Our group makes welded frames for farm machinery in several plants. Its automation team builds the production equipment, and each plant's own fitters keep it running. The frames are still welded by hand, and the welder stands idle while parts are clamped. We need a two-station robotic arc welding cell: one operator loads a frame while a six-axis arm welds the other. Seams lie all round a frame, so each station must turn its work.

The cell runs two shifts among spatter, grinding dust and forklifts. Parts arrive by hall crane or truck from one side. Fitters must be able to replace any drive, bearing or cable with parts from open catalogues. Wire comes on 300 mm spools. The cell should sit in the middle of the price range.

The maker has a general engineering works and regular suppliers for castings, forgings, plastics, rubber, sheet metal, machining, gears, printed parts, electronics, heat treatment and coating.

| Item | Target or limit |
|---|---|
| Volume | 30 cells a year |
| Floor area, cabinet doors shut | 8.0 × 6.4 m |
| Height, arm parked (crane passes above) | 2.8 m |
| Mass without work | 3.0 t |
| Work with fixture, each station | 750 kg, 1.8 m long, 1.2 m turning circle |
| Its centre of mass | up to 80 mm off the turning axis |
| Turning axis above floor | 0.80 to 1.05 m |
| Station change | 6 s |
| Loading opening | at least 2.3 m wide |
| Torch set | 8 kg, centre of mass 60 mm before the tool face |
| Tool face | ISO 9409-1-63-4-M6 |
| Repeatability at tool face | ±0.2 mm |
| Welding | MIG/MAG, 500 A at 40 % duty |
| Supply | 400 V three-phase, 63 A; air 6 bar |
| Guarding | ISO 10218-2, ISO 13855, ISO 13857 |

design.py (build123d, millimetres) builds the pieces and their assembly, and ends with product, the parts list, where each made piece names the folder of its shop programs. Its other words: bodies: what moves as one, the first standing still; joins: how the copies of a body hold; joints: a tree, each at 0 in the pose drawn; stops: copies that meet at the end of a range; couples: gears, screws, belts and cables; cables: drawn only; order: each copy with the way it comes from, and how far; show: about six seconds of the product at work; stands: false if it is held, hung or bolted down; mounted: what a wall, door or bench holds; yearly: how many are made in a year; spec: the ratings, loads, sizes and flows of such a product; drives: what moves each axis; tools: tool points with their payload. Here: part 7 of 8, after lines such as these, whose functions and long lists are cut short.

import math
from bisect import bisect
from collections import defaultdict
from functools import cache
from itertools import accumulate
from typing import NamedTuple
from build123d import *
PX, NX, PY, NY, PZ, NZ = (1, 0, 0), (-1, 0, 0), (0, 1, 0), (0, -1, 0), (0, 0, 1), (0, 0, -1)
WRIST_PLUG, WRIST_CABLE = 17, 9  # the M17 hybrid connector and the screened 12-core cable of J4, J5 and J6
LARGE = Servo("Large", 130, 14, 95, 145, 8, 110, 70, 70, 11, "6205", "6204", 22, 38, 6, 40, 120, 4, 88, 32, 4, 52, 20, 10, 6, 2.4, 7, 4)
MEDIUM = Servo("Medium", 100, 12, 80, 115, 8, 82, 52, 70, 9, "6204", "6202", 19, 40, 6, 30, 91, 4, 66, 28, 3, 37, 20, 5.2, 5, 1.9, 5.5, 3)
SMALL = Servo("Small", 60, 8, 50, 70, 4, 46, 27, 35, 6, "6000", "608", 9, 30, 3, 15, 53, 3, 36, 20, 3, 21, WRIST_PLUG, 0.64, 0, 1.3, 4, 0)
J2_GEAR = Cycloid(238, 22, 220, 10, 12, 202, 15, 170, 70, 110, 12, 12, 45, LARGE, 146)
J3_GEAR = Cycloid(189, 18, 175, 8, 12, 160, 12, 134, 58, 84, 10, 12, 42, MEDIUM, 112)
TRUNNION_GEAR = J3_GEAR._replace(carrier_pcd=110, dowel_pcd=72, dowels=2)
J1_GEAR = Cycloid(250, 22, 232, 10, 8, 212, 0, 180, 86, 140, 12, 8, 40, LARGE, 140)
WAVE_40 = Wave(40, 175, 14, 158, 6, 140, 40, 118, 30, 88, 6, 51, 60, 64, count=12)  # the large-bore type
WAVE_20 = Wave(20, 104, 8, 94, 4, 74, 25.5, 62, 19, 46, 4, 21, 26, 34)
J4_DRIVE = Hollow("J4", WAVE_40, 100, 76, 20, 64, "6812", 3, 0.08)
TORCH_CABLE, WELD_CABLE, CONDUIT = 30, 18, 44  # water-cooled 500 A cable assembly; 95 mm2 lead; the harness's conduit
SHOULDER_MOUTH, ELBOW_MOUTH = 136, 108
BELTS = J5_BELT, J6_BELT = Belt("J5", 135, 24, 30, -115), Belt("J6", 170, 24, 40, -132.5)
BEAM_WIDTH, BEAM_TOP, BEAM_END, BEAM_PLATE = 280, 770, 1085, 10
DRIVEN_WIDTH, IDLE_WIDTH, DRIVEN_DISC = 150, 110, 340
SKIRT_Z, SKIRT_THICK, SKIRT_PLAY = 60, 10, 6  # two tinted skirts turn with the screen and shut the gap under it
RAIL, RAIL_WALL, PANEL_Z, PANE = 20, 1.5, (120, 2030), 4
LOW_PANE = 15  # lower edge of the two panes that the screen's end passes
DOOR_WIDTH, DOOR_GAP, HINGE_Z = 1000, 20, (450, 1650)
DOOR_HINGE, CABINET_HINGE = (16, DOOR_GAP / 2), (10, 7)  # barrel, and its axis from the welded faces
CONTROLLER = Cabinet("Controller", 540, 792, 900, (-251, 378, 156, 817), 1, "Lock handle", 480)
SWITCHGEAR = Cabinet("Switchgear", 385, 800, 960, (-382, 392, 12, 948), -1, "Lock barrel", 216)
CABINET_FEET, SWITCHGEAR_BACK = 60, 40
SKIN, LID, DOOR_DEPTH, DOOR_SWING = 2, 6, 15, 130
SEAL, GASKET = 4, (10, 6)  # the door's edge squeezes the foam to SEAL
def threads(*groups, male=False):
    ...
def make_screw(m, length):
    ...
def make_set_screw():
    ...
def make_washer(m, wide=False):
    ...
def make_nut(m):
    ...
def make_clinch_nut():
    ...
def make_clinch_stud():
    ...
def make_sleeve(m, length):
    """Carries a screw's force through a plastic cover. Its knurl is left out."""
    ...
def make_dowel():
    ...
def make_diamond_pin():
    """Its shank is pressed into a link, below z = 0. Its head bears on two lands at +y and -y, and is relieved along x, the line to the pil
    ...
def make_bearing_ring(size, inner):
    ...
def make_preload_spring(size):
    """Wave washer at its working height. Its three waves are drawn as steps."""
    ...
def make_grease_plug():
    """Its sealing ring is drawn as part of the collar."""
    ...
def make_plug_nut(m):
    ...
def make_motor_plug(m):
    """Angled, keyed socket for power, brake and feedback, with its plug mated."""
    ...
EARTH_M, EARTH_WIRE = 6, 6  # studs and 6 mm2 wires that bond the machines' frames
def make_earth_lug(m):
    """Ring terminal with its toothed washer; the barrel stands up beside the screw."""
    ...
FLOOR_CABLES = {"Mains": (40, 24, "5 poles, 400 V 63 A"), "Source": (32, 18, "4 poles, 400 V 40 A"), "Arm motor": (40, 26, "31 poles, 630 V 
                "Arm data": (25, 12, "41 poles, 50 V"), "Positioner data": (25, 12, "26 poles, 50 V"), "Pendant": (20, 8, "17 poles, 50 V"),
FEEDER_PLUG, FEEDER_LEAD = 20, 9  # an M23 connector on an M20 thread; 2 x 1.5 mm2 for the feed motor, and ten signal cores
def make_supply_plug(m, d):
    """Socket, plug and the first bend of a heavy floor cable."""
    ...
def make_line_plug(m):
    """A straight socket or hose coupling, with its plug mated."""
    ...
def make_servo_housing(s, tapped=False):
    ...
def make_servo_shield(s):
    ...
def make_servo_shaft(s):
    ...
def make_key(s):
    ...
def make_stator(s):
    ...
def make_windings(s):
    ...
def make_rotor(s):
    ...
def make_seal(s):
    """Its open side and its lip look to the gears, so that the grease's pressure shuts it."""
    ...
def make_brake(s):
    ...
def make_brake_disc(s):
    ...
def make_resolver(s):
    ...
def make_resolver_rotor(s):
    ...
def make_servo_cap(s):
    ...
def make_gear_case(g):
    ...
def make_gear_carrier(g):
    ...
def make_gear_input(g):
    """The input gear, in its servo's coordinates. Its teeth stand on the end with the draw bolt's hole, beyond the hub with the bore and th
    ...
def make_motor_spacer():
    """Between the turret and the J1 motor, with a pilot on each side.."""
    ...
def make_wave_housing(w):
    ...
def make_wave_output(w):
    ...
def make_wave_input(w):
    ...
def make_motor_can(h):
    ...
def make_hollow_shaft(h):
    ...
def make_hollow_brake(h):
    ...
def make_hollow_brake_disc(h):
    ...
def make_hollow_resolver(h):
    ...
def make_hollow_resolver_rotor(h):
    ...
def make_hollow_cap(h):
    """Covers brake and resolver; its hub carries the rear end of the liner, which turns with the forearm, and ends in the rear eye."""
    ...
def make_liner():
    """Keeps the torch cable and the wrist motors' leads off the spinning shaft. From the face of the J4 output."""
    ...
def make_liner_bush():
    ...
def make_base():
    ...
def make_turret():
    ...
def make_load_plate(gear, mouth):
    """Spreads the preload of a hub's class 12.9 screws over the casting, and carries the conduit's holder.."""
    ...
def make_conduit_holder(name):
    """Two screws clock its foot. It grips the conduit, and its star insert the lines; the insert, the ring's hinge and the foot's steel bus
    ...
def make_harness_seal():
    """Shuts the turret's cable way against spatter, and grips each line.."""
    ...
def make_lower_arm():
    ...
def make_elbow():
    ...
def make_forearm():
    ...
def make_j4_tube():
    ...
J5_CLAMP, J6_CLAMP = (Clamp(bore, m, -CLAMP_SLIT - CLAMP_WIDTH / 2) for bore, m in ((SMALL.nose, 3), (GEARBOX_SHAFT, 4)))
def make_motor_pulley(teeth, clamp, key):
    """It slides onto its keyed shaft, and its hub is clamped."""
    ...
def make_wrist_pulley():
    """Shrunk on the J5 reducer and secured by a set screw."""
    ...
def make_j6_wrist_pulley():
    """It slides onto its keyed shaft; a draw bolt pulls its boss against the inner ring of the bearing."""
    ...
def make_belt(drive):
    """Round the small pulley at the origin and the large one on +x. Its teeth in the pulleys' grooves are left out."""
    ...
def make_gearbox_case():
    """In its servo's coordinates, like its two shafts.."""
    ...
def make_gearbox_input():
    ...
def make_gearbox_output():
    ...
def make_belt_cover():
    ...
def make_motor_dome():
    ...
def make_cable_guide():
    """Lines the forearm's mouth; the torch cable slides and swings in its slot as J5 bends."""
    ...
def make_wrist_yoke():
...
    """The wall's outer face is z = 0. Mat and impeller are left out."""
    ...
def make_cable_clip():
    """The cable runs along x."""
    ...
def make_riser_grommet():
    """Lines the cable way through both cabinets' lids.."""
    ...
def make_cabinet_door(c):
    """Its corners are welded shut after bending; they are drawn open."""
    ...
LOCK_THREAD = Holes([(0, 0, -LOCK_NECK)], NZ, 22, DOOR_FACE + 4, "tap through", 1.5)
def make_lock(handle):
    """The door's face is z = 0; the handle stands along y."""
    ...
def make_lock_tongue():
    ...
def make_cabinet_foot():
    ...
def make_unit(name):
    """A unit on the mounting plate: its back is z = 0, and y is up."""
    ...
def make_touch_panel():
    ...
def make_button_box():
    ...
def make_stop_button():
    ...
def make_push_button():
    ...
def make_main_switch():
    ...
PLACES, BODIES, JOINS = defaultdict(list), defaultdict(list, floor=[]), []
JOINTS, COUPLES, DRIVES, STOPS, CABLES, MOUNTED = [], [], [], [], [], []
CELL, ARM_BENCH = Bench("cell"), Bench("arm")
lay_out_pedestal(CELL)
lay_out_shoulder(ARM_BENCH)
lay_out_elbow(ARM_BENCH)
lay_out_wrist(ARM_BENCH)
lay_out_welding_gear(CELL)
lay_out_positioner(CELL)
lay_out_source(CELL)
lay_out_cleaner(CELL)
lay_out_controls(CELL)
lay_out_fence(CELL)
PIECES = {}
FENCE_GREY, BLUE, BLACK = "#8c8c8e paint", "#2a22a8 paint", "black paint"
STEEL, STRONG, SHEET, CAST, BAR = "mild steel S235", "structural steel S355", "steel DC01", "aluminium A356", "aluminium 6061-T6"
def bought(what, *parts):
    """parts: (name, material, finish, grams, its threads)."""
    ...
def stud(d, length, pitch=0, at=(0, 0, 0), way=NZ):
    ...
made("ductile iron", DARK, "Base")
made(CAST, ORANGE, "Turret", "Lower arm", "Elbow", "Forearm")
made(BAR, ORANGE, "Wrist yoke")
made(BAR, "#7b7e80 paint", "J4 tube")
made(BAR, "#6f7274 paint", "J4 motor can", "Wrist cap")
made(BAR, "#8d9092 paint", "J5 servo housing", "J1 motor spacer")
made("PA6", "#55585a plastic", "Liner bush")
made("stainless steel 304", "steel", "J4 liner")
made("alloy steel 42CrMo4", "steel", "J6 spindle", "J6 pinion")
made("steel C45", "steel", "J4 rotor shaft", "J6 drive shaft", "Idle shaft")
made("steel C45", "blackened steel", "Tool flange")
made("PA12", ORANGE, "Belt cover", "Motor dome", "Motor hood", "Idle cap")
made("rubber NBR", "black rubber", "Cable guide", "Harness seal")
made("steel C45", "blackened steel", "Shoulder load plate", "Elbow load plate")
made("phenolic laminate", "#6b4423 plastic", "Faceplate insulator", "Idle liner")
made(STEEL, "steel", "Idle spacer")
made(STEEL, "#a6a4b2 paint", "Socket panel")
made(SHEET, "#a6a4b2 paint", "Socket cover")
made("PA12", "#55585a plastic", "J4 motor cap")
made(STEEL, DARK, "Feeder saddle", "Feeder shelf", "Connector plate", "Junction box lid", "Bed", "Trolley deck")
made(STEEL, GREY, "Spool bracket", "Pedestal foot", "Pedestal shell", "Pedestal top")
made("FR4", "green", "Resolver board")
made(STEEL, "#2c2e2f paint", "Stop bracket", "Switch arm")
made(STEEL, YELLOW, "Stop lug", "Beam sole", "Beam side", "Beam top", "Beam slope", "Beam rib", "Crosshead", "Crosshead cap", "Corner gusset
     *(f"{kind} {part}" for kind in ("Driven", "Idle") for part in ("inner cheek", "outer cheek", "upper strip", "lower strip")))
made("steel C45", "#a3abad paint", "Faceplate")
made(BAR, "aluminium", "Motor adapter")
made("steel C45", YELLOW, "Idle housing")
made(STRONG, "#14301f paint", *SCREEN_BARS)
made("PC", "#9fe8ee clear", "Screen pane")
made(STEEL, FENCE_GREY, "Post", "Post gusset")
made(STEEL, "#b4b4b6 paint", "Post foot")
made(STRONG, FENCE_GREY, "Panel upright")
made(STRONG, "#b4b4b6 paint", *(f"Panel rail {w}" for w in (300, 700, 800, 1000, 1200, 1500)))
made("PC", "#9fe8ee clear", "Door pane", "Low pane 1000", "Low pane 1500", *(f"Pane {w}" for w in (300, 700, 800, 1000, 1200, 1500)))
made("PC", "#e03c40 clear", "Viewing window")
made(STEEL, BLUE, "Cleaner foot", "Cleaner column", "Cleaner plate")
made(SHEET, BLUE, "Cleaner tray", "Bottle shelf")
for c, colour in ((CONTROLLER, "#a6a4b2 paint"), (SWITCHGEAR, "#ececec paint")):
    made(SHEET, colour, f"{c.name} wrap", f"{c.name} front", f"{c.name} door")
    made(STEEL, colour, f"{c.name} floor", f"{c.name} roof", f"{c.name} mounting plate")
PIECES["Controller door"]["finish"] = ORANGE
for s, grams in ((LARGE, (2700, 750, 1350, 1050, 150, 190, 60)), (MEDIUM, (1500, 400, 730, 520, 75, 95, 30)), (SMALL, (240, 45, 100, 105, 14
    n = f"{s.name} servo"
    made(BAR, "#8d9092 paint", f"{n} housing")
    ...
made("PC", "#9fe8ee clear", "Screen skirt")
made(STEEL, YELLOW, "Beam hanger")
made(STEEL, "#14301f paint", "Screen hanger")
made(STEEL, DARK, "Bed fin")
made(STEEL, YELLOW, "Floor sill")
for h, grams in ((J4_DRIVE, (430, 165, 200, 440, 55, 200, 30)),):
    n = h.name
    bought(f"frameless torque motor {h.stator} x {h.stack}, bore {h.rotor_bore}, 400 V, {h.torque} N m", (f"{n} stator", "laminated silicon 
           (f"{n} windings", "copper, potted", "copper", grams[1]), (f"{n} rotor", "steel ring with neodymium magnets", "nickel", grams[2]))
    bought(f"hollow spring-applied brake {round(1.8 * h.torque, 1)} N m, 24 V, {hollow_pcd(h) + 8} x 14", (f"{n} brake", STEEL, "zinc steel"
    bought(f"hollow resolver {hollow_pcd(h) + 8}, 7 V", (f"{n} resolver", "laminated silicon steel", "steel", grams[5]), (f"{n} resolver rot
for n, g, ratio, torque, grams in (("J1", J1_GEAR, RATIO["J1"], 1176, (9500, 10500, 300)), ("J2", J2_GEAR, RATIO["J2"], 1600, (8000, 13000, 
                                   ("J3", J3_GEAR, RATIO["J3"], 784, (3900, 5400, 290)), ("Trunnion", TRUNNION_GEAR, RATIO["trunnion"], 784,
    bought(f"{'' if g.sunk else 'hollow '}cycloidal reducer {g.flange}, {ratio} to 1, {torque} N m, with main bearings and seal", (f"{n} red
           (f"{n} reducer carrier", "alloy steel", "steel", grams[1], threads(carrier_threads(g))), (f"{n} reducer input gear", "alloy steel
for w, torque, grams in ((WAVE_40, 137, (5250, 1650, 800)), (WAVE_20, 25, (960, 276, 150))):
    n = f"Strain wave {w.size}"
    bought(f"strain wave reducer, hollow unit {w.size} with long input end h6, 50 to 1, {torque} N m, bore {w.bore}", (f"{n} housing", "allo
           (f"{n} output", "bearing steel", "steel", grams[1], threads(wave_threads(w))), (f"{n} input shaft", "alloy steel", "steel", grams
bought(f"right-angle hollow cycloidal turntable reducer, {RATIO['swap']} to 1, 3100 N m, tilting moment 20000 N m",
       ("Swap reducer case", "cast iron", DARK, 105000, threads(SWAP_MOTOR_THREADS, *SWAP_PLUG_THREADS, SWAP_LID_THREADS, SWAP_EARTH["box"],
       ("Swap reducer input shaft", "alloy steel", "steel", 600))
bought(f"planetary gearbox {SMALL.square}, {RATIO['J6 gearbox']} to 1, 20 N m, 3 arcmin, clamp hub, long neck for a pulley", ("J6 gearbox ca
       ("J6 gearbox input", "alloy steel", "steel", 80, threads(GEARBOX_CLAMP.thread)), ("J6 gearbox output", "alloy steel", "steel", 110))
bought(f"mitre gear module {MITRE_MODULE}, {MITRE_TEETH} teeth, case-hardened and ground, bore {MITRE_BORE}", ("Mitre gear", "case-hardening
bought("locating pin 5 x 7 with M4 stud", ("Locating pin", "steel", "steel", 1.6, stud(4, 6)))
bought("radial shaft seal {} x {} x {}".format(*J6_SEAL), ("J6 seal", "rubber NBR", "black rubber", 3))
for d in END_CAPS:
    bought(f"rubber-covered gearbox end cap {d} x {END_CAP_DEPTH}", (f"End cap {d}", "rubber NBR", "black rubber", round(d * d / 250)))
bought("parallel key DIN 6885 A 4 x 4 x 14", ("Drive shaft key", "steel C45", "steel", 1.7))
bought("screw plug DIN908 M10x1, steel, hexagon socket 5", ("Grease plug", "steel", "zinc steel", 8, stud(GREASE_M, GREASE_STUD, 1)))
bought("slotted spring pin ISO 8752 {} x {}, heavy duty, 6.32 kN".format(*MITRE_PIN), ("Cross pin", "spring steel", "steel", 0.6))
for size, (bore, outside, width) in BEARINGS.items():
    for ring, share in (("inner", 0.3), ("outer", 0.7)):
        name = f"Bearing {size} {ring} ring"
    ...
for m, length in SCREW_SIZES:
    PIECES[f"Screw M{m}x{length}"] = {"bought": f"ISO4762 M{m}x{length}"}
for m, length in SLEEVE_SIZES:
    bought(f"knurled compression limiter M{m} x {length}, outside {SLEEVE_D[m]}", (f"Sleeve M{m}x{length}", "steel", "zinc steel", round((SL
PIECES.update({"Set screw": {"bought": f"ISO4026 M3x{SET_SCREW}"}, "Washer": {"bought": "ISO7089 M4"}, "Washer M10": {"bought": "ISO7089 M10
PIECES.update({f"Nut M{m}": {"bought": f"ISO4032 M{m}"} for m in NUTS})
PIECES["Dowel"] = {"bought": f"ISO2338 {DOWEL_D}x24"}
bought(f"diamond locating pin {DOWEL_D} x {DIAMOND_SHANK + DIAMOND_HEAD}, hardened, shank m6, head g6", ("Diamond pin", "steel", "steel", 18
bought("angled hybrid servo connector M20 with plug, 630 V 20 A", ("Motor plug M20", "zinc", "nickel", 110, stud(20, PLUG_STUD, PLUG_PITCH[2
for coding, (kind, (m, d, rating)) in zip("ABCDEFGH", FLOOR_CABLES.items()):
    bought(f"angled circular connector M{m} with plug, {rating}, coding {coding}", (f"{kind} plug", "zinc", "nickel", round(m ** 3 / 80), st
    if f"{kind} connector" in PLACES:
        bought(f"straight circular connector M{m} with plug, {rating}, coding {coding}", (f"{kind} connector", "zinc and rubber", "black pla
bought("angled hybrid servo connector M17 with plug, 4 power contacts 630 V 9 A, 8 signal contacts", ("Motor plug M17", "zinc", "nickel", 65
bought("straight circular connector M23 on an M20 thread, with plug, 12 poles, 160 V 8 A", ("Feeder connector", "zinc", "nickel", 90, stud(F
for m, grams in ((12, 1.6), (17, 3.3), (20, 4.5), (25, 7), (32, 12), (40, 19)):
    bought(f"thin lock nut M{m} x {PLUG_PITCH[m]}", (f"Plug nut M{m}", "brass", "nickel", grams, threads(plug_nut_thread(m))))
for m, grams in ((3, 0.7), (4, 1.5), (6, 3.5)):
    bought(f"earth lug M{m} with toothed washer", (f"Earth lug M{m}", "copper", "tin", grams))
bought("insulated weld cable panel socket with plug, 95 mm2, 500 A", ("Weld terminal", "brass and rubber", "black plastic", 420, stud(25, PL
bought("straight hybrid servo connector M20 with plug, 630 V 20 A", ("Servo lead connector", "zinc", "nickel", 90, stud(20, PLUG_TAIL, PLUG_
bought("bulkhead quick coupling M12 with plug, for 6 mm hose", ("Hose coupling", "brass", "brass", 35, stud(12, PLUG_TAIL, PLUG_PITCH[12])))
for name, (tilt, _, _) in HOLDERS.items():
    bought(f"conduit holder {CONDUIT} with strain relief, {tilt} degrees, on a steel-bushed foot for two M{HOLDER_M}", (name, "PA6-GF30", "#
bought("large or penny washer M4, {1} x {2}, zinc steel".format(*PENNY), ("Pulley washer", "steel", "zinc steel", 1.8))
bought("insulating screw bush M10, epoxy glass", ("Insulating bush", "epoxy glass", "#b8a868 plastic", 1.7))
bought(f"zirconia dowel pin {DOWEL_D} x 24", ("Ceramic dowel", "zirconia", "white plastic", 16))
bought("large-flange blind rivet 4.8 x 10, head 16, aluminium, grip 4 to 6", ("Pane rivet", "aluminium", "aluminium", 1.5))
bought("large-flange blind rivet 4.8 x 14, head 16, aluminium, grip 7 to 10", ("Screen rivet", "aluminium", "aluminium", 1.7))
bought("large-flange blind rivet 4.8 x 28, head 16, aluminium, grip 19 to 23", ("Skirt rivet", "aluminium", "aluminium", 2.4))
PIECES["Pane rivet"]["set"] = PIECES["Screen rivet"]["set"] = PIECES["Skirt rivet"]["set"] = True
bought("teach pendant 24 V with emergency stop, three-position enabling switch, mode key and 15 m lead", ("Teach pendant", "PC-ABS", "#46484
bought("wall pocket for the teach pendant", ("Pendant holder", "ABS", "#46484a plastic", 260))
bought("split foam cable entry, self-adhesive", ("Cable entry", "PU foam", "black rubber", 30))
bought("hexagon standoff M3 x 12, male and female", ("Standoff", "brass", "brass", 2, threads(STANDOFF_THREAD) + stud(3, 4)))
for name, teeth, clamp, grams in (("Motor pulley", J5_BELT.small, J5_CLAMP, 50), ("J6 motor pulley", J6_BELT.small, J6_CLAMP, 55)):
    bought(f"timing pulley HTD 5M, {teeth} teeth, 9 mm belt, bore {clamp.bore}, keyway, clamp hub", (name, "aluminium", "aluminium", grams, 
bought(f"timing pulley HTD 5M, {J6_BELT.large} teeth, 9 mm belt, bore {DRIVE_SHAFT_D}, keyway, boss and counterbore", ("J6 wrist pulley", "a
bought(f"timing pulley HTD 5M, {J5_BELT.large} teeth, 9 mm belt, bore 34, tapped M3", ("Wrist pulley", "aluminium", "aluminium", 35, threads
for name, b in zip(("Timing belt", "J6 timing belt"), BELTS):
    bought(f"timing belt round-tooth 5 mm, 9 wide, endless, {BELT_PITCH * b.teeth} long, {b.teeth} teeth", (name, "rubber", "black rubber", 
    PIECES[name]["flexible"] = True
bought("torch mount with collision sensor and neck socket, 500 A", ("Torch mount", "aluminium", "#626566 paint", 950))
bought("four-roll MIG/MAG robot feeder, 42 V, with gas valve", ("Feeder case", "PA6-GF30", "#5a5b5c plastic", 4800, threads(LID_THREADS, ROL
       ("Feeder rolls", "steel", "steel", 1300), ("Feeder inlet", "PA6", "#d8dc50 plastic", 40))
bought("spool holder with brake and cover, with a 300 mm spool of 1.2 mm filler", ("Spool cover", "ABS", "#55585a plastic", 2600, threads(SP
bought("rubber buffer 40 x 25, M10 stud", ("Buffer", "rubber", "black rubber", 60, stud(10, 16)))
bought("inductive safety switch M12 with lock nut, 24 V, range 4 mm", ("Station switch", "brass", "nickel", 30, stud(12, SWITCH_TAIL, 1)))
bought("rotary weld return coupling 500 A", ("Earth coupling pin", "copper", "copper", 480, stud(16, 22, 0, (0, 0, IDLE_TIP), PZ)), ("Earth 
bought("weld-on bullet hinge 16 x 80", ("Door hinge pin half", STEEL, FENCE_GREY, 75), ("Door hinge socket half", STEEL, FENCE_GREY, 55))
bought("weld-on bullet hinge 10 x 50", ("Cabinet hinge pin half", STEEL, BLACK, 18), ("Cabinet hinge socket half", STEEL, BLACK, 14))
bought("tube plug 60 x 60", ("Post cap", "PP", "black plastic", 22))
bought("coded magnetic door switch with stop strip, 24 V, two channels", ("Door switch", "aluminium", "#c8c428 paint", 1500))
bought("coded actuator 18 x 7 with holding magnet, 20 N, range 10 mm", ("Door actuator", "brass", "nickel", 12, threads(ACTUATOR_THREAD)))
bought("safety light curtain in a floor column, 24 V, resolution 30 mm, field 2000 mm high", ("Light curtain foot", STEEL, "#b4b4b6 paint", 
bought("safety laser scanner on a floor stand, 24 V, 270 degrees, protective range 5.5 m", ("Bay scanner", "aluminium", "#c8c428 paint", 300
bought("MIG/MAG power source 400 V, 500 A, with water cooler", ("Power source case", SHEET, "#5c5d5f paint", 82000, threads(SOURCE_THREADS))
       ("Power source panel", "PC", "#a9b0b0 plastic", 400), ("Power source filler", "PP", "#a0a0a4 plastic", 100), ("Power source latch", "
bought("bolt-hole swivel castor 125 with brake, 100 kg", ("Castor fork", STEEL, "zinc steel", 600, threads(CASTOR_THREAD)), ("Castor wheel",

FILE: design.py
bought("pneumatic torch cleaning station with reamer and cutter, 6 bar", ("Cleaner head", "aluminium", BLUE, 6500, threads(CLEANER_THREADS, CLAMP_THREADS)), ("Cleaner tools", "steel", "#a8a8ac paint", 3500))
bought("air filter, regulator and dump valve 24 V that vents without power, 1/4 NPT, 6 bar", ("Air valve", "aluminium", "#a8a8ac paint", 700))
bought("anti-spatter tank, 1.5 l", ("Spray bottle", "HDPE", "#b8b8b8 plastic", 1500, threads(BOTTLE_THREADS)))
bought("levelling foot 60, M10", ("Cabinet foot", "PA6", "black plastic", 120, stud(10, 20, 0, (0, 0, CABINET_FEET), PZ)))
for c, grams in ((CONTROLLER, 12), (SWITCHGEAR, 16)):
    bought(f"self-adhesive soft foam strip {GASKET[0]} x {GASKET[1]}, for a door {c.door[1] - c.door[0]} x {c.door[3] - c.door[2]}", (f"{c.name} gasket", "PU foam", "black rubber", grams))
bought(f"filter fan {FILTER} x {FILTER}, 24 V 12 W, 120 m3/h", ("Filter fan", "ABS", "#a6a4b2 plastic", 800))
bought(f"outlet filter {FILTER} x {FILTER}", ("Outlet filter", "ABS", "#a6a4b2 plastic", 250))
bought("self-adhesive cable clip for 6 mm", ("Cable clip", "PA6", "white plastic", 1.5))
bought(f"rubber grommet for a {RISER_D} mm hole, {2 * LID} mm panel", ("Riser grommet", "rubber", "black rubber", 19))
bought("quarter-turn cabinet lock with handle", ("Lock handle", "zinc", "black plastic", 150, threads(LOCK_THREAD, male=True)))
bought("quarter-turn cabinet lock for a square key", ("Lock barrel", "zinc", "nickel", 60, threads(LOCK_THREAD, male=True)))
bought("tongue with nut for a quarter-turn lock", ("Lock tongue", STEEL, "zinc steel", 70, threads(LOCK_THREAD)))
bought("lockable rotary main switch 400 V 63 A", ("Main switch", "PA6", "black plastic", 250))
bought("touch panel 9 inch, 24 V", ("Touch panel", "ABS", "#5b93c4 plastic", 900))
bought("button box with emergency stop, start and two reset buttons, 24 V", ("Button box", "ABS", "#dcdcdc plastic", 450), ("Stop button", "PC", "#b01428 plastic", 40),
       ("Start button", "PC", "#1f7a48 plastic", 20), ("Reset button", "PC", "black plastic", 20))
for name, what, grams in (("Drive supply", "servo drive supply 400 V 40 A with brake resistor and link discharge", 11000), ("Servo amplifier", "three-axis servo amplifier 600 V, 3 x 40 A peak, with brake outputs and safe torque off", 10000),
                          ("Control computer", "robot control computer 24 V with backup battery", 9000), ("Drive contactor", "four-pole contactor 400 V 40 A, coil 24 V", 1000),
                          ("Positioner amplifier", "three-axis servo amplifier 600 V, 3 x 40 A peak, with three resolver inputs, and safe torque off and safe brake output for each axis", 10000),
                          ("Motion monitor", "two-channel safe position and speed monitor for six resolvers, 24 V", 400), ("Weld contactor", "contactor 400 V 40 A, coil 24 V, with mirror contact", 1000),
                          ("Main breaker", "circuit breaker 400 V 32 A", 1200), ("Control breaker", "circuit breaker 400 V 6 A", 350),
                          ("Power supply", "power supply 400 V to 24 V, 20 A, with four electronic fuses", 1900),
                          ("Logic controller", "safety logic controller 24 V", 800), ("Safety relay", "two-channel safety relay 24 V", 300)):
    bought(what, (name, "PC-ABS V0", "#c9b21e plastic" if name == "Safety relay" else "#46484a plastic", grams))

if __name__ == "__main__":
    assembly = Compound(children=[
        *[at * make_pedestal_foot() for at in PLACES["Pedestal foot"]],  # Pedestal foot
        *[at * make_pedestal_shell() for at in PLACES["Pedestal shell"]],  # Pedestal shell
        *[at * make_pedestal_top() for at in PLACES["Pedestal top"]],  # Pedestal top
        *[at * make_dowel() for at in PLACES["Dowel"]],  # Dowel
        *[at * make_base() for at in PLACES["Base"]],  # Base
        *[at * make_diamond_pin() for at in PLACES["Diamond pin"]],  # Diamond pin
        *[at * make_turret() for at in PLACES["Turret"]],  # Turret
        *[at * make_grease_plug() for at in PLACES["Grease plug"]],  # Grease plug
        *[at * make_gear_case(J1_GEAR) for at in PLACES["J1 reducer case"]],  # J1 reducer case
        *[at * make_gear_carrier(J1_GEAR) for at in PLACES["J1 reducer carrier"]],  # J1 reducer carrier
        *[at * make_gear_input(J1_GEAR) for at in PLACES["J1 reducer input gear"]],  # J1 reducer input gear
        *[at * make_motor_spacer() for at in PLACES["J1 motor spacer"]],  # J1 motor spacer
        *[at * make_servo_housing(LARGE) for at in PLACES["Large servo housing"]],  # Large servo housing
        *[at * make_bearing_ring("6205", False) for at in PLACES["Bearing 6205 outer ring"]],  # Bearing 6205 outer ring
        *[at * make_bearing_ring("6205", True) for at in PLACES["Bearing 6205 inner ring"]],  # Bearing 6205 inner ring
        *[at * make_seal(LARGE) for at in PLACES["Large servo seal"]],  # Large servo seal
        *[at * make_stator(LARGE) for at in PLACES["Large servo stator"]],  # Large servo stator
        *[at * make_windings(LARGE) for at in PLACES["Large servo windings"]],  # Large servo windings
        *[at * make_servo_shaft(LARGE) for at in PLACES["Large servo shaft"]],  # Large servo shaft
        *[at * make_rotor(LARGE) for at in PLACES["Large servo rotor"]],  # Large servo rotor
        *[at * make_key(LARGE) for at in PLACES["Large servo key"]],  # Large servo key
        *[at * make_preload_spring(LARGE.rear) for at in PLACES["Large servo preload spring"]],  # Large servo preload spring
        *[at * make_bearing_ring("6204", False) for at in PLACES["Bearing 6204 outer ring"]],  # Bearing 6204 outer ring
        *[at * make_bearing_ring("6204", True) for at in PLACES["Bearing 6204 inner ring"]],  # Bearing 6204 inner ring
        *[at * make_servo_shield(LARGE) for at in PLACES["Large servo end shield"]],  # Large servo end shield
        *[at * make_brake(LARGE) for at in PLACES["Large servo brake"]],  # Large servo brake
        *[at * make_brake_disc(LARGE) for at in PLACES["Large servo brake disc"]],  # Large servo brake disc
        *[at * make_resolver(LARGE) for at in PLACES["Large servo resolver"]],  # Large servo resolver
        *[at * make_resolver_rotor(LARGE) for at in PLACES["Large servo resolver rotor"]],  # Large servo resolver rotor
        *[at * make_earth_lug(3) for at in PLACES["Earth lug M3"]],  # Earth lug M3
        *[at * make_servo_cap(LARGE) for at in PLACES["Large servo cap"]],  # Large servo cap
        *[at * make_sleeve(4, 5) for at in PLACES["Sleeve M4x5"]],  # Sleeve M4x5
        *[at * make_motor_plug(20) for at in PLACES["Motor plug M20"]],  # Motor plug M20
        *[at * make_plug_nut(20) for at in PLACES["Plug nut M20"]],  # Plug nut M20
        *[at * make_gear_case(J2_GEAR) for at in PLACES["J2 reducer case"]],  # J2 reducer case
        *[at * make_gear_carrier(J2_GEAR) for at in PLACES["J2 reducer carrier"]],  # J2 reducer carrier
        *[at * make_gear_input(J2_GEAR) for at in PLACES["J2 reducer input gear"]],  # J2 reducer input gear
        *[at * make_lower_arm() for at in PLACES["Lower arm"]],  # Lower arm
        *[at * make_load_plate(J2_GEAR, SHOULDER_MOUTH) for at in PLACES["Shoulder load plate"]],  # Shoulder load plate
        *[at * make_load_plate(J3_GEAR, ELBOW_MOUTH) for at in PLACES["Elbow load plate"]],  # Elbow load plate
        *[at * make_conduit_holder("Turret conduit holder") for at in PLACES["Turret conduit holder"]],  # Turret conduit holder
        *[at * make_conduit_holder("Hub conduit holder") for at in PLACES["Hub conduit holder"]],  # Hub conduit holder
        *[at * make_harness_seal() for at in PLACES["Harness seal"]],  # Harness seal
        *[at * make_connector_plate() for at in PLACES["Connector plate"]],  # Connector plate
        *[at * make_standoff() for at in PLACES["Standoff"]],  # Standoff
        *[at * make_resolver_board() for at in PLACES["Resolver board"]],  # Resolver board
        *[at * make_supply_plug(*FLOOR_CABLES["Arm motor"][:2]) for at in PLACES["Arm motor connector"]],  # Arm motor connector
        *[at * make_supply_plug(*FLOOR_CABLES["Positioner motor"][:2]) for at in PLACES["Positioner motor connector"]],  # Positioner motor connector
        *[at * make_supply_plug(25, WELD_CABLE) for at in PLACES["Weld terminal"]],  # Weld terminal
        *[at * make_line_plug(25) for at in PLACES["Arm data connector"]],  # Arm data connector
        *[at * make_line_plug(25) for at in PLACES["Positioner data connector"]],  # Positioner data connector
        *[at * make_line_plug(20) for at in PLACES["Servo lead connector"]],  # Servo lead connector
        *[at * make_line_plug(12) for at in PLACES["Signal connector"]],  # Signal connector
        *[at * make_line_plug(FEEDER_PLUG) for at in PLACES["Feeder connector"]],  # Feeder connector
        *[at * make_line_plug(12) for at in PLACES["Hose coupling"]],  # Hose coupling
        *[at * make_elbow() for at in PLACES["Elbow"]],  # Elbow
        *[at * make_gear_case(J3_GEAR) for at in PLACES["J3 reducer case"]],  # J3 reducer case
        *[at * make_gear_carrier(J3_GEAR) for at in PLACES["J3 reducer carrier"]],  # J3 reducer carrier
        *[at * make_gear_input(J3_GEAR) for at in PLACES["J3 reducer input gear"]],  # J3 reducer input gear
        *[at * make_servo_housing(MEDIUM) for at in PLACES["Medium servo housing"]],  # Medium servo housing
        *[at * make_seal(MEDIUM) for at in PLACES["Medium servo seal"]],  # Medium servo seal
        *[at * make_stator(MEDIUM) for at in PLACES["Medium servo stator"]],  # Medium servo stator
        *[at * make_windings(MEDIUM) for at in PLACES["Medium servo windings"]],  # Medium servo windings
        *[at * make_servo_shaft(MEDIUM) for at in PLACES["Medium servo shaft"]],  # Medium servo shaft
        *[at * make_rotor(MEDIUM) for at in PLACES["Medium servo rotor"]],  # Medium servo rotor
        *[at * make_key(MEDIUM) for at in PLACES["Medium servo key"]],  # Medium servo key
        *[at * make_preload_spring(MEDIUM.rear) for at in PLACES["Medium servo preload spring"]],  # Medium servo preload spring
        *[at * make_bearing_ring("6202", False) for at in PLACES["Bearing 6202 outer ring"]],  # Bearing 6202 outer ring
        *[at * make_bearing_ring("6202", True) for at in PLACES["Bearing 6202 inner ring"]],  # Bearing 6202 inner ring
        *[at * make_servo_shield(MEDIUM) for at in PLACES["Medium servo end shield"]],  # Medium servo end shield
        *[at * make_brake(MEDIUM) for at in PLACES["Medium servo brake"]],  # Medium servo brake
        *[at * make_brake_disc(MEDIUM) for at in PLACES["Medium servo brake disc"]],  # Medium servo brake disc
        *[at * make_resolver(MEDIUM) for at in PLACES["Medium servo resolver"]],  # Medium servo resolver
        *[at * make_resolver_rotor(MEDIUM) for at in PLACES["Medium servo resolver rotor"]],  # Medium servo resolver rotor
        *[at * make_servo_cap(MEDIUM) for at in PLACES["Medium servo cap"]],  # Medium servo cap
        *[at * make_j4_tube() for at in PLACES["J4 tube"]],  # J4 tube
        *[at * make_motor_can(J4_DRIVE) for at in PLACES["J4 motor can"]],  # J4 motor can
        *[at * make_bearing_ring("6812", False) for at in PLACES["Bearing 6812 outer ring"]],  # Bearing 6812 outer ring
        *[at * make_bearing_ring("6812", True) for at in PLACES["Bearing 6812 inner ring"]],  # Bearing 6812 inner ring
        *[at * make_stator(J4_DRIVE) for at in PLACES["J4 stator"]],  # J4 stator
        *[at * make_windings(J4_DRIVE) for at in PLACES["J4 windings"]],  # J4 windings
        *[at * make_wave_housing(WAVE_40) for at in PLACES["Strain wave 40 housing"]],  # Strain wave 40 housing
        *[at * make_wave_output(WAVE_40) for at in PLACES["Strain wave 40 output"]],  # Strain wave 40 output
        *[at * make_wave_input(WAVE_40) for at in PLACES["Strain wave 40 input shaft"]],  # Strain wave 40 input shaft
        *[at * make_hollow_shaft(J4_DRIVE) for at in PLACES["J4 rotor shaft"]],  # J4 rotor shaft
        *[at * make_set_screw() for at in PLACES["Set screw"]],  # Set screw
        *[at * make_rotor(J4_DRIVE) for at in PLACES["J4 rotor"]],  # J4 rotor
        *[at * make_hollow_brake(J4_DRIVE) for at in PLACES["J4 brake"]],  # J4 brake
        *[at * make_hollow_brake_disc(J4_DRIVE) for at in PLACES["J4 brake disc"]],  # J4 brake disc
        *[at * make_hollow_resolver(J4_DRIVE) for at in PLACES["J4 resolver"]],  # J4 resolver
        *[at * make_hollow_resolver_rotor(J4_DRIVE) for at in PLACES["J4 resolver rotor"]],  # J4 resolver rotor
        *[at * make_hollow_cap(J4_DRIVE) for at in PLACES["J4 motor cap"]],  # J4 motor cap
        *[at * make_sleeve(3, 9) for at in PLACES["Sleeve M3x9"]],  # Sleeve M3x9
        *[at * make_motor_plug(WRIST_PLUG) for at in PLACES["Motor plug M17"]],  # Motor plug M17
        *[at * make_plug_nut(WRIST_PLUG) for at in PLACES["Plug nut M17"]],  # Plug nut M17
        *[at * make_plug_nut(12) for at in PLACES["Plug nut M12"]],  # Plug nut M12
        *[at * make_forearm() for at in PLACES["Forearm"]],  # Forearm
        *[at * make_liner_bush() for at in PLACES["Liner bush"]],  # Liner bush
        *[at * make_liner() for at in PLACES["J4 liner"]],  # J4 liner
        *[at * make_servo_housing(SMALL, True) for at in PLACES["J5 servo housing"]],  # J5 servo housing
        *[at * make_servo_housing(SMALL) for at in PLACES["Small servo housing"]],  # Small servo housing
        *[at * make_bearing_ring("6000", False) for at in PLACES["Bearing 6000 outer ring"]],  # Bearing 6000 outer ring
        *[at * make_bearing_ring("6000", True) for at in PLACES["Bearing 6000 inner ring"]],  # Bearing 6000 inner ring
        *[at * make_seal(SMALL) for at in PLACES["Small servo seal"]],  # Small servo seal
        *[at * make_stator(SMALL) for at in PLACES["Small servo stator"]],  # Small servo stator
        *[at * make_windings(SMALL) for at in PLACES["Small servo windings"]],  # Small servo windings
        *[at * make_servo_shaft(SMALL) for at in PLACES["Small servo shaft"]],  # Small servo shaft
        *[at * make_rotor(SMALL) for at in PLACES["Small servo rotor"]],  # Small servo rotor
        *[at * make_key(SMALL) for at in PLACES["Small servo key"]],  # Small servo key
        *[at * make_preload_spring(SMALL.rear) for at in PLACES["Small servo preload spring"]],  # Small servo preload spring
        *[at * make_bearing_ring("608", False) for at in PLACES["Bearing 608 outer ring"]],  # Bearing 608 outer ring
        *[at * make_bearing_ring("608", True) for at in PLACES["Bearing 608 inner ring"]],  # Bearing 608 inner ring
        *[at * make_servo_shield(SMALL) for at in PLACES["Small servo end shield"]],  # Small servo end shield
        *[at * make_brake(SMALL) for at in PLACES["Small servo brake"]],  # Small servo brake
        *[at * make_brake_disc(SMALL) for at in PLACES["Small servo brake disc"]],  # Small servo brake disc
        *[at * make_resolver(SMALL) for at in PLACES["Small servo resolver"]],  # Small servo resolver
        *[at * make_resolver_rotor(SMALL) for at in PLACES["Small servo resolver rotor"]],  # Small servo resolver rotor
        *[at * make_servo_cap(SMALL) for at in PLACES["Small servo cap"]],  # Small servo cap
        *[at * make_sleeve(3, 5) for at in PLACES["Sleeve M3x5"]],  # Sleeve M3x5
        *[at * make_washer(4) for at in PLACES["Washer"]],  # Washer
        *[at * make_wave_housing(WAVE_20) for at in PLACES["Strain wave 20 housing"]],  # Strain wave 20 housing
        *[at * make_wave_output(WAVE_20) for at in PLACES["Strain wave 20 output"]],  # Strain wave 20 output
        *[at * make_wave_input(WAVE_20) for at in PLACES["Strain wave 20 input shaft"]],  # Strain wave 20 input shaft
        *[at * make_motor_pulley(J5_BELT.small, J5_CLAMP, SMALL.key) for at in PLACES["Motor pulley"]],  # Motor pulley
        *[at * make_wrist_pulley() for at in PLACES["Wrist pulley"]],  # Wrist pulley
        *[at * make_belt(J5_BELT) for at in PLACES["Timing belt"]],  # Timing belt
        *[at * make_gearbox_case() for at in PLACES["J6 gearbox case"]],  # J6 gearbox case
        *[at * make_gearbox_input() for at in PLACES["J6 gearbox input"]],  # J6 gearbox input
        *[at * make_gearbox_output() for at in PLACES["J6 gearbox output"]],  # J6 gearbox output
        *[at * make_motor_pulley(J6_BELT.small, J6_CLAMP, 5) for at in PLACES["J6 motor pulley"]],  # J6 motor pulley
        *[at * make_j6_wrist_pulley() for at in PLACES["J6 wrist pulley"]],  # J6 wrist pulley
        *[at * make_washer(4, True) for at in PLACES["Pulley washer"]],  # Pulley washer
        *[at * make_belt(J6_BELT) for at in PLACES["J6 timing belt"]],  # J6 timing belt
        *[at * make_belt_cover() for at in PLACES["Belt cover"]],  # Belt cover
        *[at * make_sleeve(4, 8) for at in PLACES["Sleeve M4x8"]],  # Sleeve M4x8
        *[at * make_motor_dome() for at in PLACES["Motor dome"]],  # Motor dome
        *[at * make_cable_guide() for at in PLACES["Cable guide"]],  # Cable guide
        *[at * make_wrist_yoke() for at in PLACES["Wrist yoke"]],  # Wrist yoke
        *[at * make_j6_pinion() for at in PLACES["J6 pinion"]],  # J6 pinion
        *[at * make_j6_drive_shaft() for at in PLACES["J6 drive shaft"]],  # J6 drive shaft
        *[at * make_drive_key() for at in PLACES["Drive shaft key"]],  # Drive shaft key
        *[at * make_mitre_gear() for at in PLACES["Mitre gear"]],  # Mitre gear
        *[at * make_cross_pin() for at in PLACES["Cross pin"]],  # Cross pin
        *[at * make_j6_seal() for at in PLACES["J6 seal"]],  # J6 seal
        *[at * make_j6_spindle() for at in PLACES["J6 spindle"]],  # J6 spindle
        *[at * make_wrist_cap() for at in PLACES["Wrist cap"]],  # Wrist cap
        *[at * make_locating_pin() for at in PLACES["Locating pin"]],  # Locating pin
        *[at * make_end_cap(55) for at in PLACES["End cap 55"]],  # End cap 55
        *[at * make_end_cap(35) for at in PLACES["End cap 35"]],  # End cap 35
        *[at * make_bearing_ring("3200", False) for at in PLACES["Bearing 3200 outer ring"]],  # Bearing 3200 outer ring
        *[at * make_bearing_ring("3200", True) for at in PLACES["Bearing 3200 inner ring"]],  # Bearing 3200 inner ring
        *[at * make_bearing_ring("6804", False) for at in PLACES["Bearing 6804 outer ring"]],  # Bearing 6804 outer ring
        *[at * make_bearing_ring("6804", True) for at in PLACES["Bearing 6804 inner ring"]],  # Bearing 6804 inner ring
        *[at * make_bearing_ring("6801", False) for at in PLACES["Bearing 6801 outer ring"]],  # Bearing 6801 outer ring
        *[at * make_bearing_ring("6801", True) for at in PLACES["Bearing 6801 inner ring"]],  # Bearing 6801 inner ring
        *[at * make_bearing_ring("RB6013", False) for at in PLACES["Bearing RB6013 outer ring"]],  # Bearing RB6013 outer ring
        *[at * make_bearing_ring("RB6013", True) for at in PLACES["Bearing RB6013 inner ring"]],  # Bearing RB6013 inner ring
        *[at * make_tool_flange() for at in PLACES["Tool flange"]],  # Tool flange
        *[at * make_torch_mount() for at in PLACES["Torch mount"]],  # Torch mount
        *[at * make_feeder_saddle() for at in PLACES["Feeder saddle"]],  # Feeder saddle

        *[at * make_feeder_shelf() for at in PLACES["Feeder shelf"]],  # Feeder shelf
        *[at * make_feeder_case() for at in PLACES["Feeder case"]],  # Feeder case
        *[at * make_feeder_rolls() for at in PLACES["Feeder rolls"]],  # Feeder rolls
        *[at * make_feeder_inlet() for at in PLACES["Feeder inlet"]],  # Feeder inlet
        *[at * make_feeder_lid() for at in PLACES["Feeder lid"]],  # Feeder lid
        *[at * make_nut(6) for at in PLACES["Nut M6"]],  # Nut M6
        *[at * make_spool_bracket() for at in PLACES["Spool bracket"]],  # Spool bracket
        *[at * make_spool_cover() for at in PLACES["Spool cover"]],  # Spool cover
        *[at * make_wire_spool() for at in PLACES["Wire spool"]],  # Wire spool
        *[at * make_bed() for at in PLACES["Bed"]],  # Bed
        *[at * make_stop_bracket() for at in PLACES["Stop bracket"]],  # Stop bracket
        *[at * make_switch_arm() for at in PLACES["Switch arm"]],  # Switch arm
        *[at * make_swap_case() for at in PLACES["Swap reducer case"]],  # Swap reducer case
        *[at * make_swap_lid() for at in PLACES["Junction box lid"]],  # Junction box lid
        *[at * make_swap_table() for at in PLACES["Swap reducer table"]],  # Swap reducer table
        *[at * make_swap_input() for at in PLACES["Swap reducer input shaft"]],  # Swap reducer input shaft
        *[at * make_buffer() for at in PLACES["Buffer"]],  # Buffer
        *[at * make_station_switch() for at in PLACES["Station switch"]],  # Station switch
        *[at * make_beam_sole() for at in PLACES["Beam sole"]],  # Beam sole
        *[at * make_beam_rib() for at in PLACES["Beam rib"]],  # Beam rib
        *[at * make_beam_side() for at in PLACES["Beam side"]],  # Beam side
        *[at * make_beam_slope() for at in PLACES["Beam slope"]],  # Beam slope
        *[at * make_beam_top() for at in PLACES["Beam top"]],  # Beam top
        *[at * make_stop_lug() for at in PLACES["Stop lug"]],  # Stop lug
        *[at * make_crosshead() for at in PLACES["Crosshead"]],  # Crosshead
        *[at * make_corner_gusset() for at in PLACES["Corner gusset"]],  # Corner gusset
        *[at * make_cross_cap() for at in PLACES["Crosshead cap"]],  # Crosshead cap
        *[at * make_driven_inner_cheek() for at in PLACES["Driven inner cheek"]],  # Driven inner cheek
        *[at * make_arm_strip(True, DRIVEN_WIDTH) for at in PLACES["Driven upper strip"]],  # Driven upper strip
        *[at * make_arm_strip(False, DRIVEN_WIDTH) for at in PLACES["Driven lower strip"]],  # Driven lower strip
        *[at * make_driven_outer_cheek() for at in PLACES["Driven outer cheek"]],  # Driven outer cheek
        *[at * make_idle_inner_cheek() for at in PLACES["Idle inner cheek"]],  # Idle inner cheek
        *[at * make_arm_strip(True, IDLE_WIDTH) for at in PLACES["Idle upper strip"]],  # Idle upper strip
        *[at * make_arm_strip(False, IDLE_WIDTH) for at in PLACES["Idle lower strip"]],  # Idle lower strip
        *[at * make_idle_outer_cheek() for at in PLACES["Idle outer cheek"]],  # Idle outer cheek
        *[at * make_motor_adapter() for at in PLACES["Motor adapter"]],  # Motor adapter
        *[at * make_gear_case(TRUNNION_GEAR) for at in PLACES["Trunnion reducer case"]],  # Trunnion reducer case
        *[at * make_gear_carrier(TRUNNION_GEAR) for at in PLACES["Trunnion reducer carrier"]],  # Trunnion reducer carrier
        *[at * make_gear_input(TRUNNION_GEAR) for at in PLACES["Trunnion reducer input gear"]],  # Trunnion reducer input gear
        *[at * make_motor_hood() for at in PLACES["Motor hood"]],  # Motor hood
        *[at * make_sleeve(6, 6) for at in PLACES["Sleeve M6x6"]],  # Sleeve M6x6
        *[at * make_idle_housing() for at in PLACES["Idle housing"]],  # Idle housing
        *[at * make_bearing_ring("22210", False) for at in PLACES["Bearing 22210 outer ring"]],  # Bearing 22210 outer ring
        *[at * make_bearing_ring("22210", True) for at in PLACES["Bearing 22210 inner ring"]],  # Bearing 22210 inner ring
        *[at * make_idle_shaft() for at in PLACES["Idle shaft"]],  # Idle shaft
        *[at * make_idle_liner() for at in PLACES["Idle liner"]],  # Idle liner
        *[at * make_idle_spacer() for at in PLACES["Idle spacer"]],  # Idle spacer
        *[at * make_earth_pin() for at in PLACES["Earth coupling pin"]],  # Earth coupling pin
        *[at * make_earth_brush() for at in PLACES["Earth coupling brush"]],  # Earth coupling brush
        *[at * make_idle_cap() for at in PLACES["Idle cap"]],  # Idle cap
        *[at * make_sleeve(5, 5) for at in PLACES["Sleeve M5x5"]],  # Sleeve M5x5
        *[at * make_faceplate() for at in PLACES["Faceplate"]],  # Faceplate
        *[at * make_faceplate_insulator() for at in PLACES["Faceplate insulator"]],  # Faceplate insulator
        *[at * make_dowel() for at in PLACES["Ceramic dowel"]],  # Ceramic dowel
        *[at * make_insulating_bush() for at in PLACES["Insulating bush"]],  # Insulating bush
        *[at * make_washer(10) for at in PLACES["Washer M10"]],  # Washer M10
        *[at * make_screen_bar("Screen sill") for at in PLACES["Screen sill"]],  # Screen sill
        *[at * make_screen_bar("Screen jamb") for at in PLACES["Screen jamb"]],  # Screen jamb
        *[at * make_screen_bar("Screen bottom rail") for at in PLACES["Screen bottom rail"]],  # Screen bottom rail
        *[at * make_screen_bar("Screen side rail") for at in PLACES["Screen side rail"]],  # Screen side rail
        *[at * make_screen_bar("Screen top rail") for at in PLACES["Screen top rail"]],  # Screen top rail
        *[at * make_screen_pane() for at in PLACES["Screen pane"]],  # Screen pane
        *[at * make_rivet(PANE + SCREEN_WALL) for at in PLACES["Screen rivet"]],  # Screen rivet
        *[at * make_hanger() for at in PLACES["Beam hanger"]],  # Beam hanger
        *[at * make_hanger() for at in PLACES["Screen hanger"]],  # Screen hanger
        *[at * make_screen_skirt() for at in PLACES["Screen skirt"]],  # Screen skirt
        *[at * make_rivet(SKIRT_THICK + BEAM_PLATE) for at in PLACES["Skirt rivet"]],  # Skirt rivet
        *[at * make_bed_fin() for at in PLACES["Bed fin"]],  # Bed fin
        *[at * make_floor_sill() for at in PLACES["Floor sill"]],  # Floor sill
        *[at * make_rivet(PANE + RAIL_WALL) for at in PLACES["Pane rivet"]],  # Pane rivet
        *[at * make_trolley_deck() for at in PLACES["Trolley deck"]],  # Trolley deck
        *[at * make_castor_fork() for at in PLACES["Castor fork"]],  # Castor fork
        *[at * make_castor_wheel() for at in PLACES["Castor wheel"]],  # Castor wheel
        *[at * make_source_case() for at in PLACES["Power source case"]],  # Power source case
        *[at * make_source_panel() for at in PLACES["Power source panel"]],  # Power source panel
        *[at * make_source_filler() for at in PLACES["Power source filler"]],  # Power source filler
        *[at * make_source_side() for at in PLACES["Power source side"]],  # Power source side
        *[at * make_source_latch() for at in PLACES["Power source latch"]],  # Power source latch
        *[at * make_cleaner_foot() for at in PLACES["Cleaner foot"]],  # Cleaner foot
        *[at * make_cleaner_column() for at in PLACES["Cleaner column"]],  # Cleaner column
        *[at * make_cleaner_plate() for at in PLACES["Cleaner plate"]],  # Cleaner plate
        *[at * make_cleaner_tray() for at in PLACES["Cleaner tray"]],  # Cleaner tray
        *[at * make_bottle_shelf() for at in PLACES["Bottle shelf"]],  # Bottle shelf
        *[at * make_cleaner_head() for at in PLACES["Cleaner head"]],  # Cleaner head
        *[at * make_cleaner_tools() for at in PLACES["Cleaner tools"]],  # Cleaner tools
        *[at * make_air_valve() for at in PLACES["Air valve"]],  # Air valve
        *[at * make_cable_clip() for at in PLACES["Cable clip"]],  # Cable clip
        *[at * make_bottle() for at in PLACES["Spray bottle"]],  # Spray bottle
        *[at * make_cabinet_lid(CONTROLLER, False) for at in PLACES["Controller floor"]],  # Controller floor
        *[at * make_cabinet_wrap(CONTROLLER) for at in PLACES["Controller wrap"]],  # Controller wrap
        *[at * make_clinch_nut() for at in PLACES["Clinch nut"]],  # Clinch nut
        *[at * make_mounting_plate(CONTROLLER) for at in PLACES["Controller mounting plate"]],  # Controller mounting plate
        *[at * make_cabinet_lid(CONTROLLER, True) for at in PLACES["Controller roof"]],  # Controller roof
        *[at * make_cabinet_front(CONTROLLER) for at in PLACES["Controller front"]],  # Controller front
        *[at * make_hinge_half(*CABINET_HINGE, False) for at in PLACES["Cabinet hinge pin half"]],  # Cabinet hinge pin half
        *[at * make_cabinet_foot() for at in PLACES["Cabinet foot"]],  # Cabinet foot
        *[at * make_nut(10) for at in PLACES["Nut M10"]],  # Nut M10
        *[at * make_socket_panel() for at in PLACES["Socket panel"]],  # Socket panel
        *[at * make_socket_cover() for at in PLACES["Socket cover"]],  # Socket cover
        *[at * make_cable_entry() for at in PLACES["Cable entry"]],  # Cable entry
        *[at * make_motor_plug(40) for at in PLACES["Mains plug"]],  # Mains plug
        *[at * make_motor_plug(32) for at in PLACES["Source plug"]],  # Source plug
        *[at * make_motor_plug(40) for at in PLACES["Arm motor plug"]],  # Arm motor plug
        *[at * make_motor_plug(32) for at in PLACES["Positioner motor plug"]],  # Positioner motor plug
        *[at * make_motor_plug(25) for at in PLACES["Arm data plug"]],  # Arm data plug
        *[at * make_motor_plug(25) for at in PLACES["Positioner data plug"]],  # Positioner data plug
        *[at * make_motor_plug(20) for at in PLACES["Pendant plug"]],  # Pendant plug
        *[at * make_motor_plug(12) for at in PLACES["Signal plug"]],  # Signal plug
        *[at * make_plug_nut(25) for at in PLACES["Plug nut M25"]],  # Plug nut M25
        *[at * make_plug_nut(32) for at in PLACES["Plug nut M32"]],  # Plug nut M32
        *[at * make_plug_nut(40) for at in PLACES["Plug nut M40"]],  # Plug nut M40
        *[at * make_main_switch() for at in PLACES["Main switch"]],  # Main switch
        *[at * make_filter("Filter fan") for at in PLACES["Filter fan"]],  # Filter fan
        *[at * make_filter("Outlet filter") for at in PLACES["Outlet filter"]],  # Outlet filter
        *[at * make_unit("Drive supply") for at in PLACES["Drive supply"]],  # Drive supply
        *[at * make_unit("Servo amplifier") for at in PLACES["Servo amplifier"]],  # Servo amplifier
        *[at * make_unit("Control computer") for at in PLACES["Control computer"]],  # Control computer
        *[at * make_unit("Drive contactor") for at in PLACES["Drive contactor"]],  # Drive contactor
        *[at * make_earth_lug(4) for at in PLACES["Earth lug M4"]],  # Earth lug M4
        *[at * make_earth_lug(EARTH_M) for at in PLACES["Earth lug M6"]],  # Earth lug M6
        *[at * make_gasket(CONTROLLER) for at in PLACES["Controller gasket"]],  # Controller gasket
        *[at * make_cabinet_door(CONTROLLER) for at in PLACES["Controller door"]],  # Controller door
        *[at * make_hinge_half(*CABINET_HINGE, True) for at in PLACES["Cabinet hinge socket half"]],  # Cabinet hinge socket half
        *[at * make_clinch_stud() for at in PLACES["Clinch stud"]],  # Clinch stud
        *[at * make_nut(4) for at in PLACES["Nut M4"]],  # Nut M4
        *[at * make_lock_tongue() for at in PLACES["Lock tongue"]],  # Lock tongue
        *[at * make_lock(True) for at in PLACES["Lock handle"]],  # Lock handle
        *[at * make_cabinet_lid(SWITCHGEAR, False) for at in PLACES["Switchgear floor"]],  # Switchgear floor
        *[at * make_cabinet_wrap(SWITCHGEAR) for at in PLACES["Switchgear wrap"]],  # Switchgear wrap
        *[at * make_mounting_plate(SWITCHGEAR) for at in PLACES["Switchgear mounting plate"]],  # Switchgear mounting plate
        *[at * make_cabinet_lid(SWITCHGEAR, True) for at in PLACES["Switchgear roof"]],  # Switchgear roof
        *[at * make_cabinet_front(SWITCHGEAR) for at in PLACES["Switchgear front"]],  # Switchgear front
        *[at * make_unit("Main breaker") for at in PLACES["Main breaker"]],  # Main breaker
        *[at * make_unit("Control breaker") for at in PLACES["Control breaker"]],  # Control breaker
        *[at * make_unit("Power supply") for at in PLACES["Power supply"]],  # Power supply
        *[at * make_unit("Logic controller") for at in PLACES["Logic controller"]],  # Logic controller
        *[at * make_unit("Safety relay") for at in PLACES["Safety relay"]],  # Safety relay
        *[at * make_unit("Positioner amplifier") for at in PLACES["Positioner amplifier"]],  # Positioner amplifier
        *[at * make_unit("Motion monitor") for at in PLACES["Motion monitor"]],  # Motion monitor
        *[at * make_unit("Weld contactor") for at in PLACES["Weld contactor"]],  # Weld contactor
        *[at * make_pendant_holder() for at in PLACES["Pendant holder"]],  # Pendant holder
        *[at * make_pendant() for at in PLACES["Teach pendant"]],  # Teach pendant
        *[at * make_stop_button() for at in PLACES["Pendant stop button"]],  # Pendant stop button
        *[at * make_gasket(SWITCHGEAR) for at in PLACES["Switchgear gasket"]],  # Switchgear gasket
        *[at * make_riser_grommet() for at in PLACES["Riser grommet"]],  # Riser grommet
        *[at * make_cabinet_door(SWITCHGEAR) for at in PLACES["Switchgear door"]],  # Switchgear door
        *[at * make_touch_panel() for at in PLACES["Touch panel"]],  # Touch panel
        *[at * make_button_box() for at in PLACES["Button box"]],  # Button box
        *[at * make_stop_button() for at in PLACES["Stop button"]],  # Stop button
        *[at * make_push_button() for at in PLACES["Start button"]],  # Start button
        *[at * make_push_button() for at in PLACES["Reset button"]],  # Reset button
        *[at * make_lock(False) for at in PLACES["Lock barrel"]],  # Lock barrel
        *[at * make_post_foot() for at in PLACES["Post foot"]],  # Post foot
        *[at * make_post() for at in PLACES["Post"]],  # Post
        *[at * make_post_gusset() for at in PLACES["Post gusset"]],  # Post gusset
        *[at * make_hinge_half(*DOOR_HINGE, False) for at in PLACES["Door hinge pin half"]],  # Door hinge pin half
        *[at * make_post_cap() for at in PLACES["Post cap"]],  # Post cap
        *[at * make_panel_upright() for at in PLACES["Panel upright"]],  # Panel upright
        *[at * make_panel_rail(800) for at in PLACES["Panel rail 800"]],  # Panel rail 800
        *[at * make_pane(800) for at in PLACES["Pane 800"]],  # Pane 800
        *[at * make_panel_rail(700) for at in PLACES["Panel rail 700"]],  # Panel rail 700
        *[at * make_pane(700) for at in PLACES["Pane 700"]],  # Pane 700
        *[at * make_panel_rail(1500) for at in PLACES["Panel rail 1500"]],  # Panel rail 1500
        *[at * make_pane(1500) for at in PLACES["Pane 1500"]],  # Pane 1500
        *[at * make_panel_rail(1000) for at in PLACES["Panel rail 1000"]],  # Panel rail 1000
        *[at * make_pane(1000) for at in PLACES["Pane 1000"]],  # Pane 1000
        *[at * make_panel_rail(1200) for at in PLACES["Panel rail 1200"]],  # Panel rail 1200
        *[at * make_pane(1200) for at in PLACES["Pane 1200"]],  # Pane 1200
        *[at * make_panel_rail(300) for at in PLACES["Panel rail 300"]],  # Panel rail 300
        *[at * make_pane(300) for at in PLACES["Pane 300"]],  # Pane 300
        *[at * make_pane(1000, low=LOW_PANE) for at in PLACES["Low pane 1000"]],  # Low pane 1000
        *[at * make_pane(1500, low=LOW_PANE) for at in PLACES["Low pane 1500"]],  # Low pane 1500
        *[at * make_door_switch() for at in PLACES["Door switch"]],  # Door switch
        *[at * make_hinge_half(*DOOR_HINGE, True) for at in PLACES["Door hinge socket half"]],  # Door hinge socket half
        *[at * make_pane(DOOR_WIDTH, True) for at in PLACES["Door pane"]],  # Door pane
        *[at * make_window() for at in PLACES["Viewing window"]],  # Viewing window
        *[at * make_door_actuator() for at in PLACES["Door actuator"]],  # Door actuator
        *[at * make_curtain_foot() for at in PLACES["Light curtain foot"]],  # Light curtain foot
        *[at * make_curtain_column() for at in PLACES["Light curtain column"]],  # Light curtain column
        *[at * make_curtain_cap() for at in PLACES["Light curtain cap"]],  # Light curtain cap
        *[at * make_bay_scanner() for at in PLACES["Bay scanner"]],  # Bay scanner
        *[at * make_screw(3, 5) for at in PLACES["Screw M3x5"]],  # Screw M3x5
        *[at * make_screw(3, 6) for at in PLACES["Screw M3x6"]],  # Screw M3x6
        *[at * make_screw(3, 10) for at in PLACES["Screw M3x10"]],  # Screw M3x10
        *[at * make_screw(3, 16) for at in PLACES["Screw M3x16"]],  # Screw M3x16
        *[at * make_screw(3, 20) for at in PLACES["Screw M3x20"]],  # Screw M3x20
        *[at * make_screw(3, 30) for at in PLACES["Screw M3x30"]],  # Screw M3x30
        *[at * make_screw(3, 40) for at in PLACES["Screw M3x40"]],  # Screw M3x40
        *[at * make_screw(4, 6) for at in PLACES["Screw M4x6"]],  # Screw M4x6
        *[at * make_screw(4, 8) for at in PLACES["Screw M4x8"]],  # Screw M4x8
        *[at * make_screw(4, 10) for at in PLACES["Screw M4x10"]],  # Screw M4x10
        *[at * make_screw(4, 14) for at in PLACES["Screw M4x14"]],  # Screw M4x14
        *[at * make_screw(4, 16) for at in PLACES["Screw M4x16"]],  # Screw M4x16
        *[at * make_screw(4, 25) for at in PLACES["Screw M4x25"]],  # Screw M4x25
        *[at * make_screw(4, 30) for at in PLACES["Screw M4x30"]],  # Screw M4x30
        *[at * make_screw(4, 45) for at in PLACES["Screw M4x45"]],  # Screw M4x45
        *[at * make_screw(5, 8) for at in PLACES["Screw M5x8"]],  # Screw M5x8
        *[at * make_screw(5, 10) for at in PLACES["Screw M5x10"]],  # Screw M5x10
        *[at * make_screw(5, 12) for at in PLACES["Screw M5x12"]],  # Screw M5x12
        *[at * make_screw(5, 14) for at in PLACES["Screw M5x14"]],  # Screw M5x14
        *[at * make_screw(5, 16) for at in PLACES["Screw M5x16"]],  # Screw M5x16
        *[at * make_screw(5, 60) for at in PLACES["Screw M5x60"]],  # Screw M5x60
        *[at * make_screw(6, 10) for at in PLACES["Screw M6x10"]],  # Screw M6x10
        *[at * make_screw(6, 12) for at in PLACES["Screw M6x12"]],  # Screw M6x12
        *[at * make_screw(6, 16) for at in PLACES["Screw M6x16"]],  # Screw M6x16
        *[at * make_screw(6, 20) for at in PLACES["Screw M6x20"]],  # Screw M6x20
        *[at * make_screw(6, 30) for at in PLACES["Screw M6x30"]],  # Screw M6x30
        *[at * make_screw(6, 35) for at in PLACES["Screw M6x35"]],  # Screw M6x35
        *[at * make_screw(6, 50) for at in PLACES["Screw M6x50"]],  # Screw M6x50
        *[at * make_screw(6, 55) for at in PLACES["Screw M6x55"]],  # Screw M6x55
        *[at * make_screw(6, 70) for at in PLACES["Screw M6x70"]],  # Screw M6x70
        *[at * make_screw(6, 80) for at in PLACES["Screw M6x80"]],  # Screw M6x80
        *[at * make_screw(8, 12) for at in PLACES["Screw M8x12"]],  # Screw M8x12
        *[at * make_screw(8, 16) for at in PLACES["Screw M8x16"]],  # Screw M8x16
        *[at * make_screw(8, 20) for at in PLACES["Screw M8x20"]],  # Screw M8x20
        *[at * make_screw(8, 25) for at in PLACES["Screw M8x25"]],  # Screw M8x25
        *[at * make_screw(8, 30) for at in PLACES["Screw M8x30"]],  # Screw M8x30
        *[at * make_screw(8, 50) for at in PLACES["Screw M8x50"]],  # Screw M8x50
        *[at * make_screw(8, 55) for at in PLACES["Screw M8x55"]],  # Screw M8x55
        *[at * make_screw(10, 25) for at in PLACES["Screw M10x25"]],  # Screw M10x25
        *[at * make_screw(10, 35) for at in PLACES["Screw M10x35"]],  # Screw M10x35
        *[at * make_screw(10, 40) for at in PLACES["Screw M10x40"]],  # Screw M10x40
        *[at * make_screw(10, 45) for at in PLACES["Screw M10x45"]],  # Screw M10x45
        *[at * make_screw(12, 20) for at in PLACES["Screw M12x20"]],  # Screw M12x20
        *[at * make_screw(12, 40) for at in PLACES["Screw M12x40"]],  # Screw M12x40
        *[at * make_screw(12, 45) for at in PLACES["Screw M12x45"]],  # Screw M12x45
        *[at * make_screw(16, 45) for at in PLACES["Screw M16x45"]],  # Screw M16x45
        *[at * make_screw(16, 50) for at in PLACES["Screw M16x50"]],  # Screw M16x50
    ])

product = {
    "name": "Two-station robotic arc welding cell",
    "yearly": 30,

    "pieces": PIECES,
    "bodies": dict(BODIES),
    # The screws in the reducers are class 12.9. Every screw is set with thread-locker, and the faces round the reducers' grease are sealed with flange sealant; neither is drawn
    "joins": JOINS,
    "joints": JOINTS,
    "stops": STOPS,
    "couples": COUPLES,
    "drives": DRIVES,
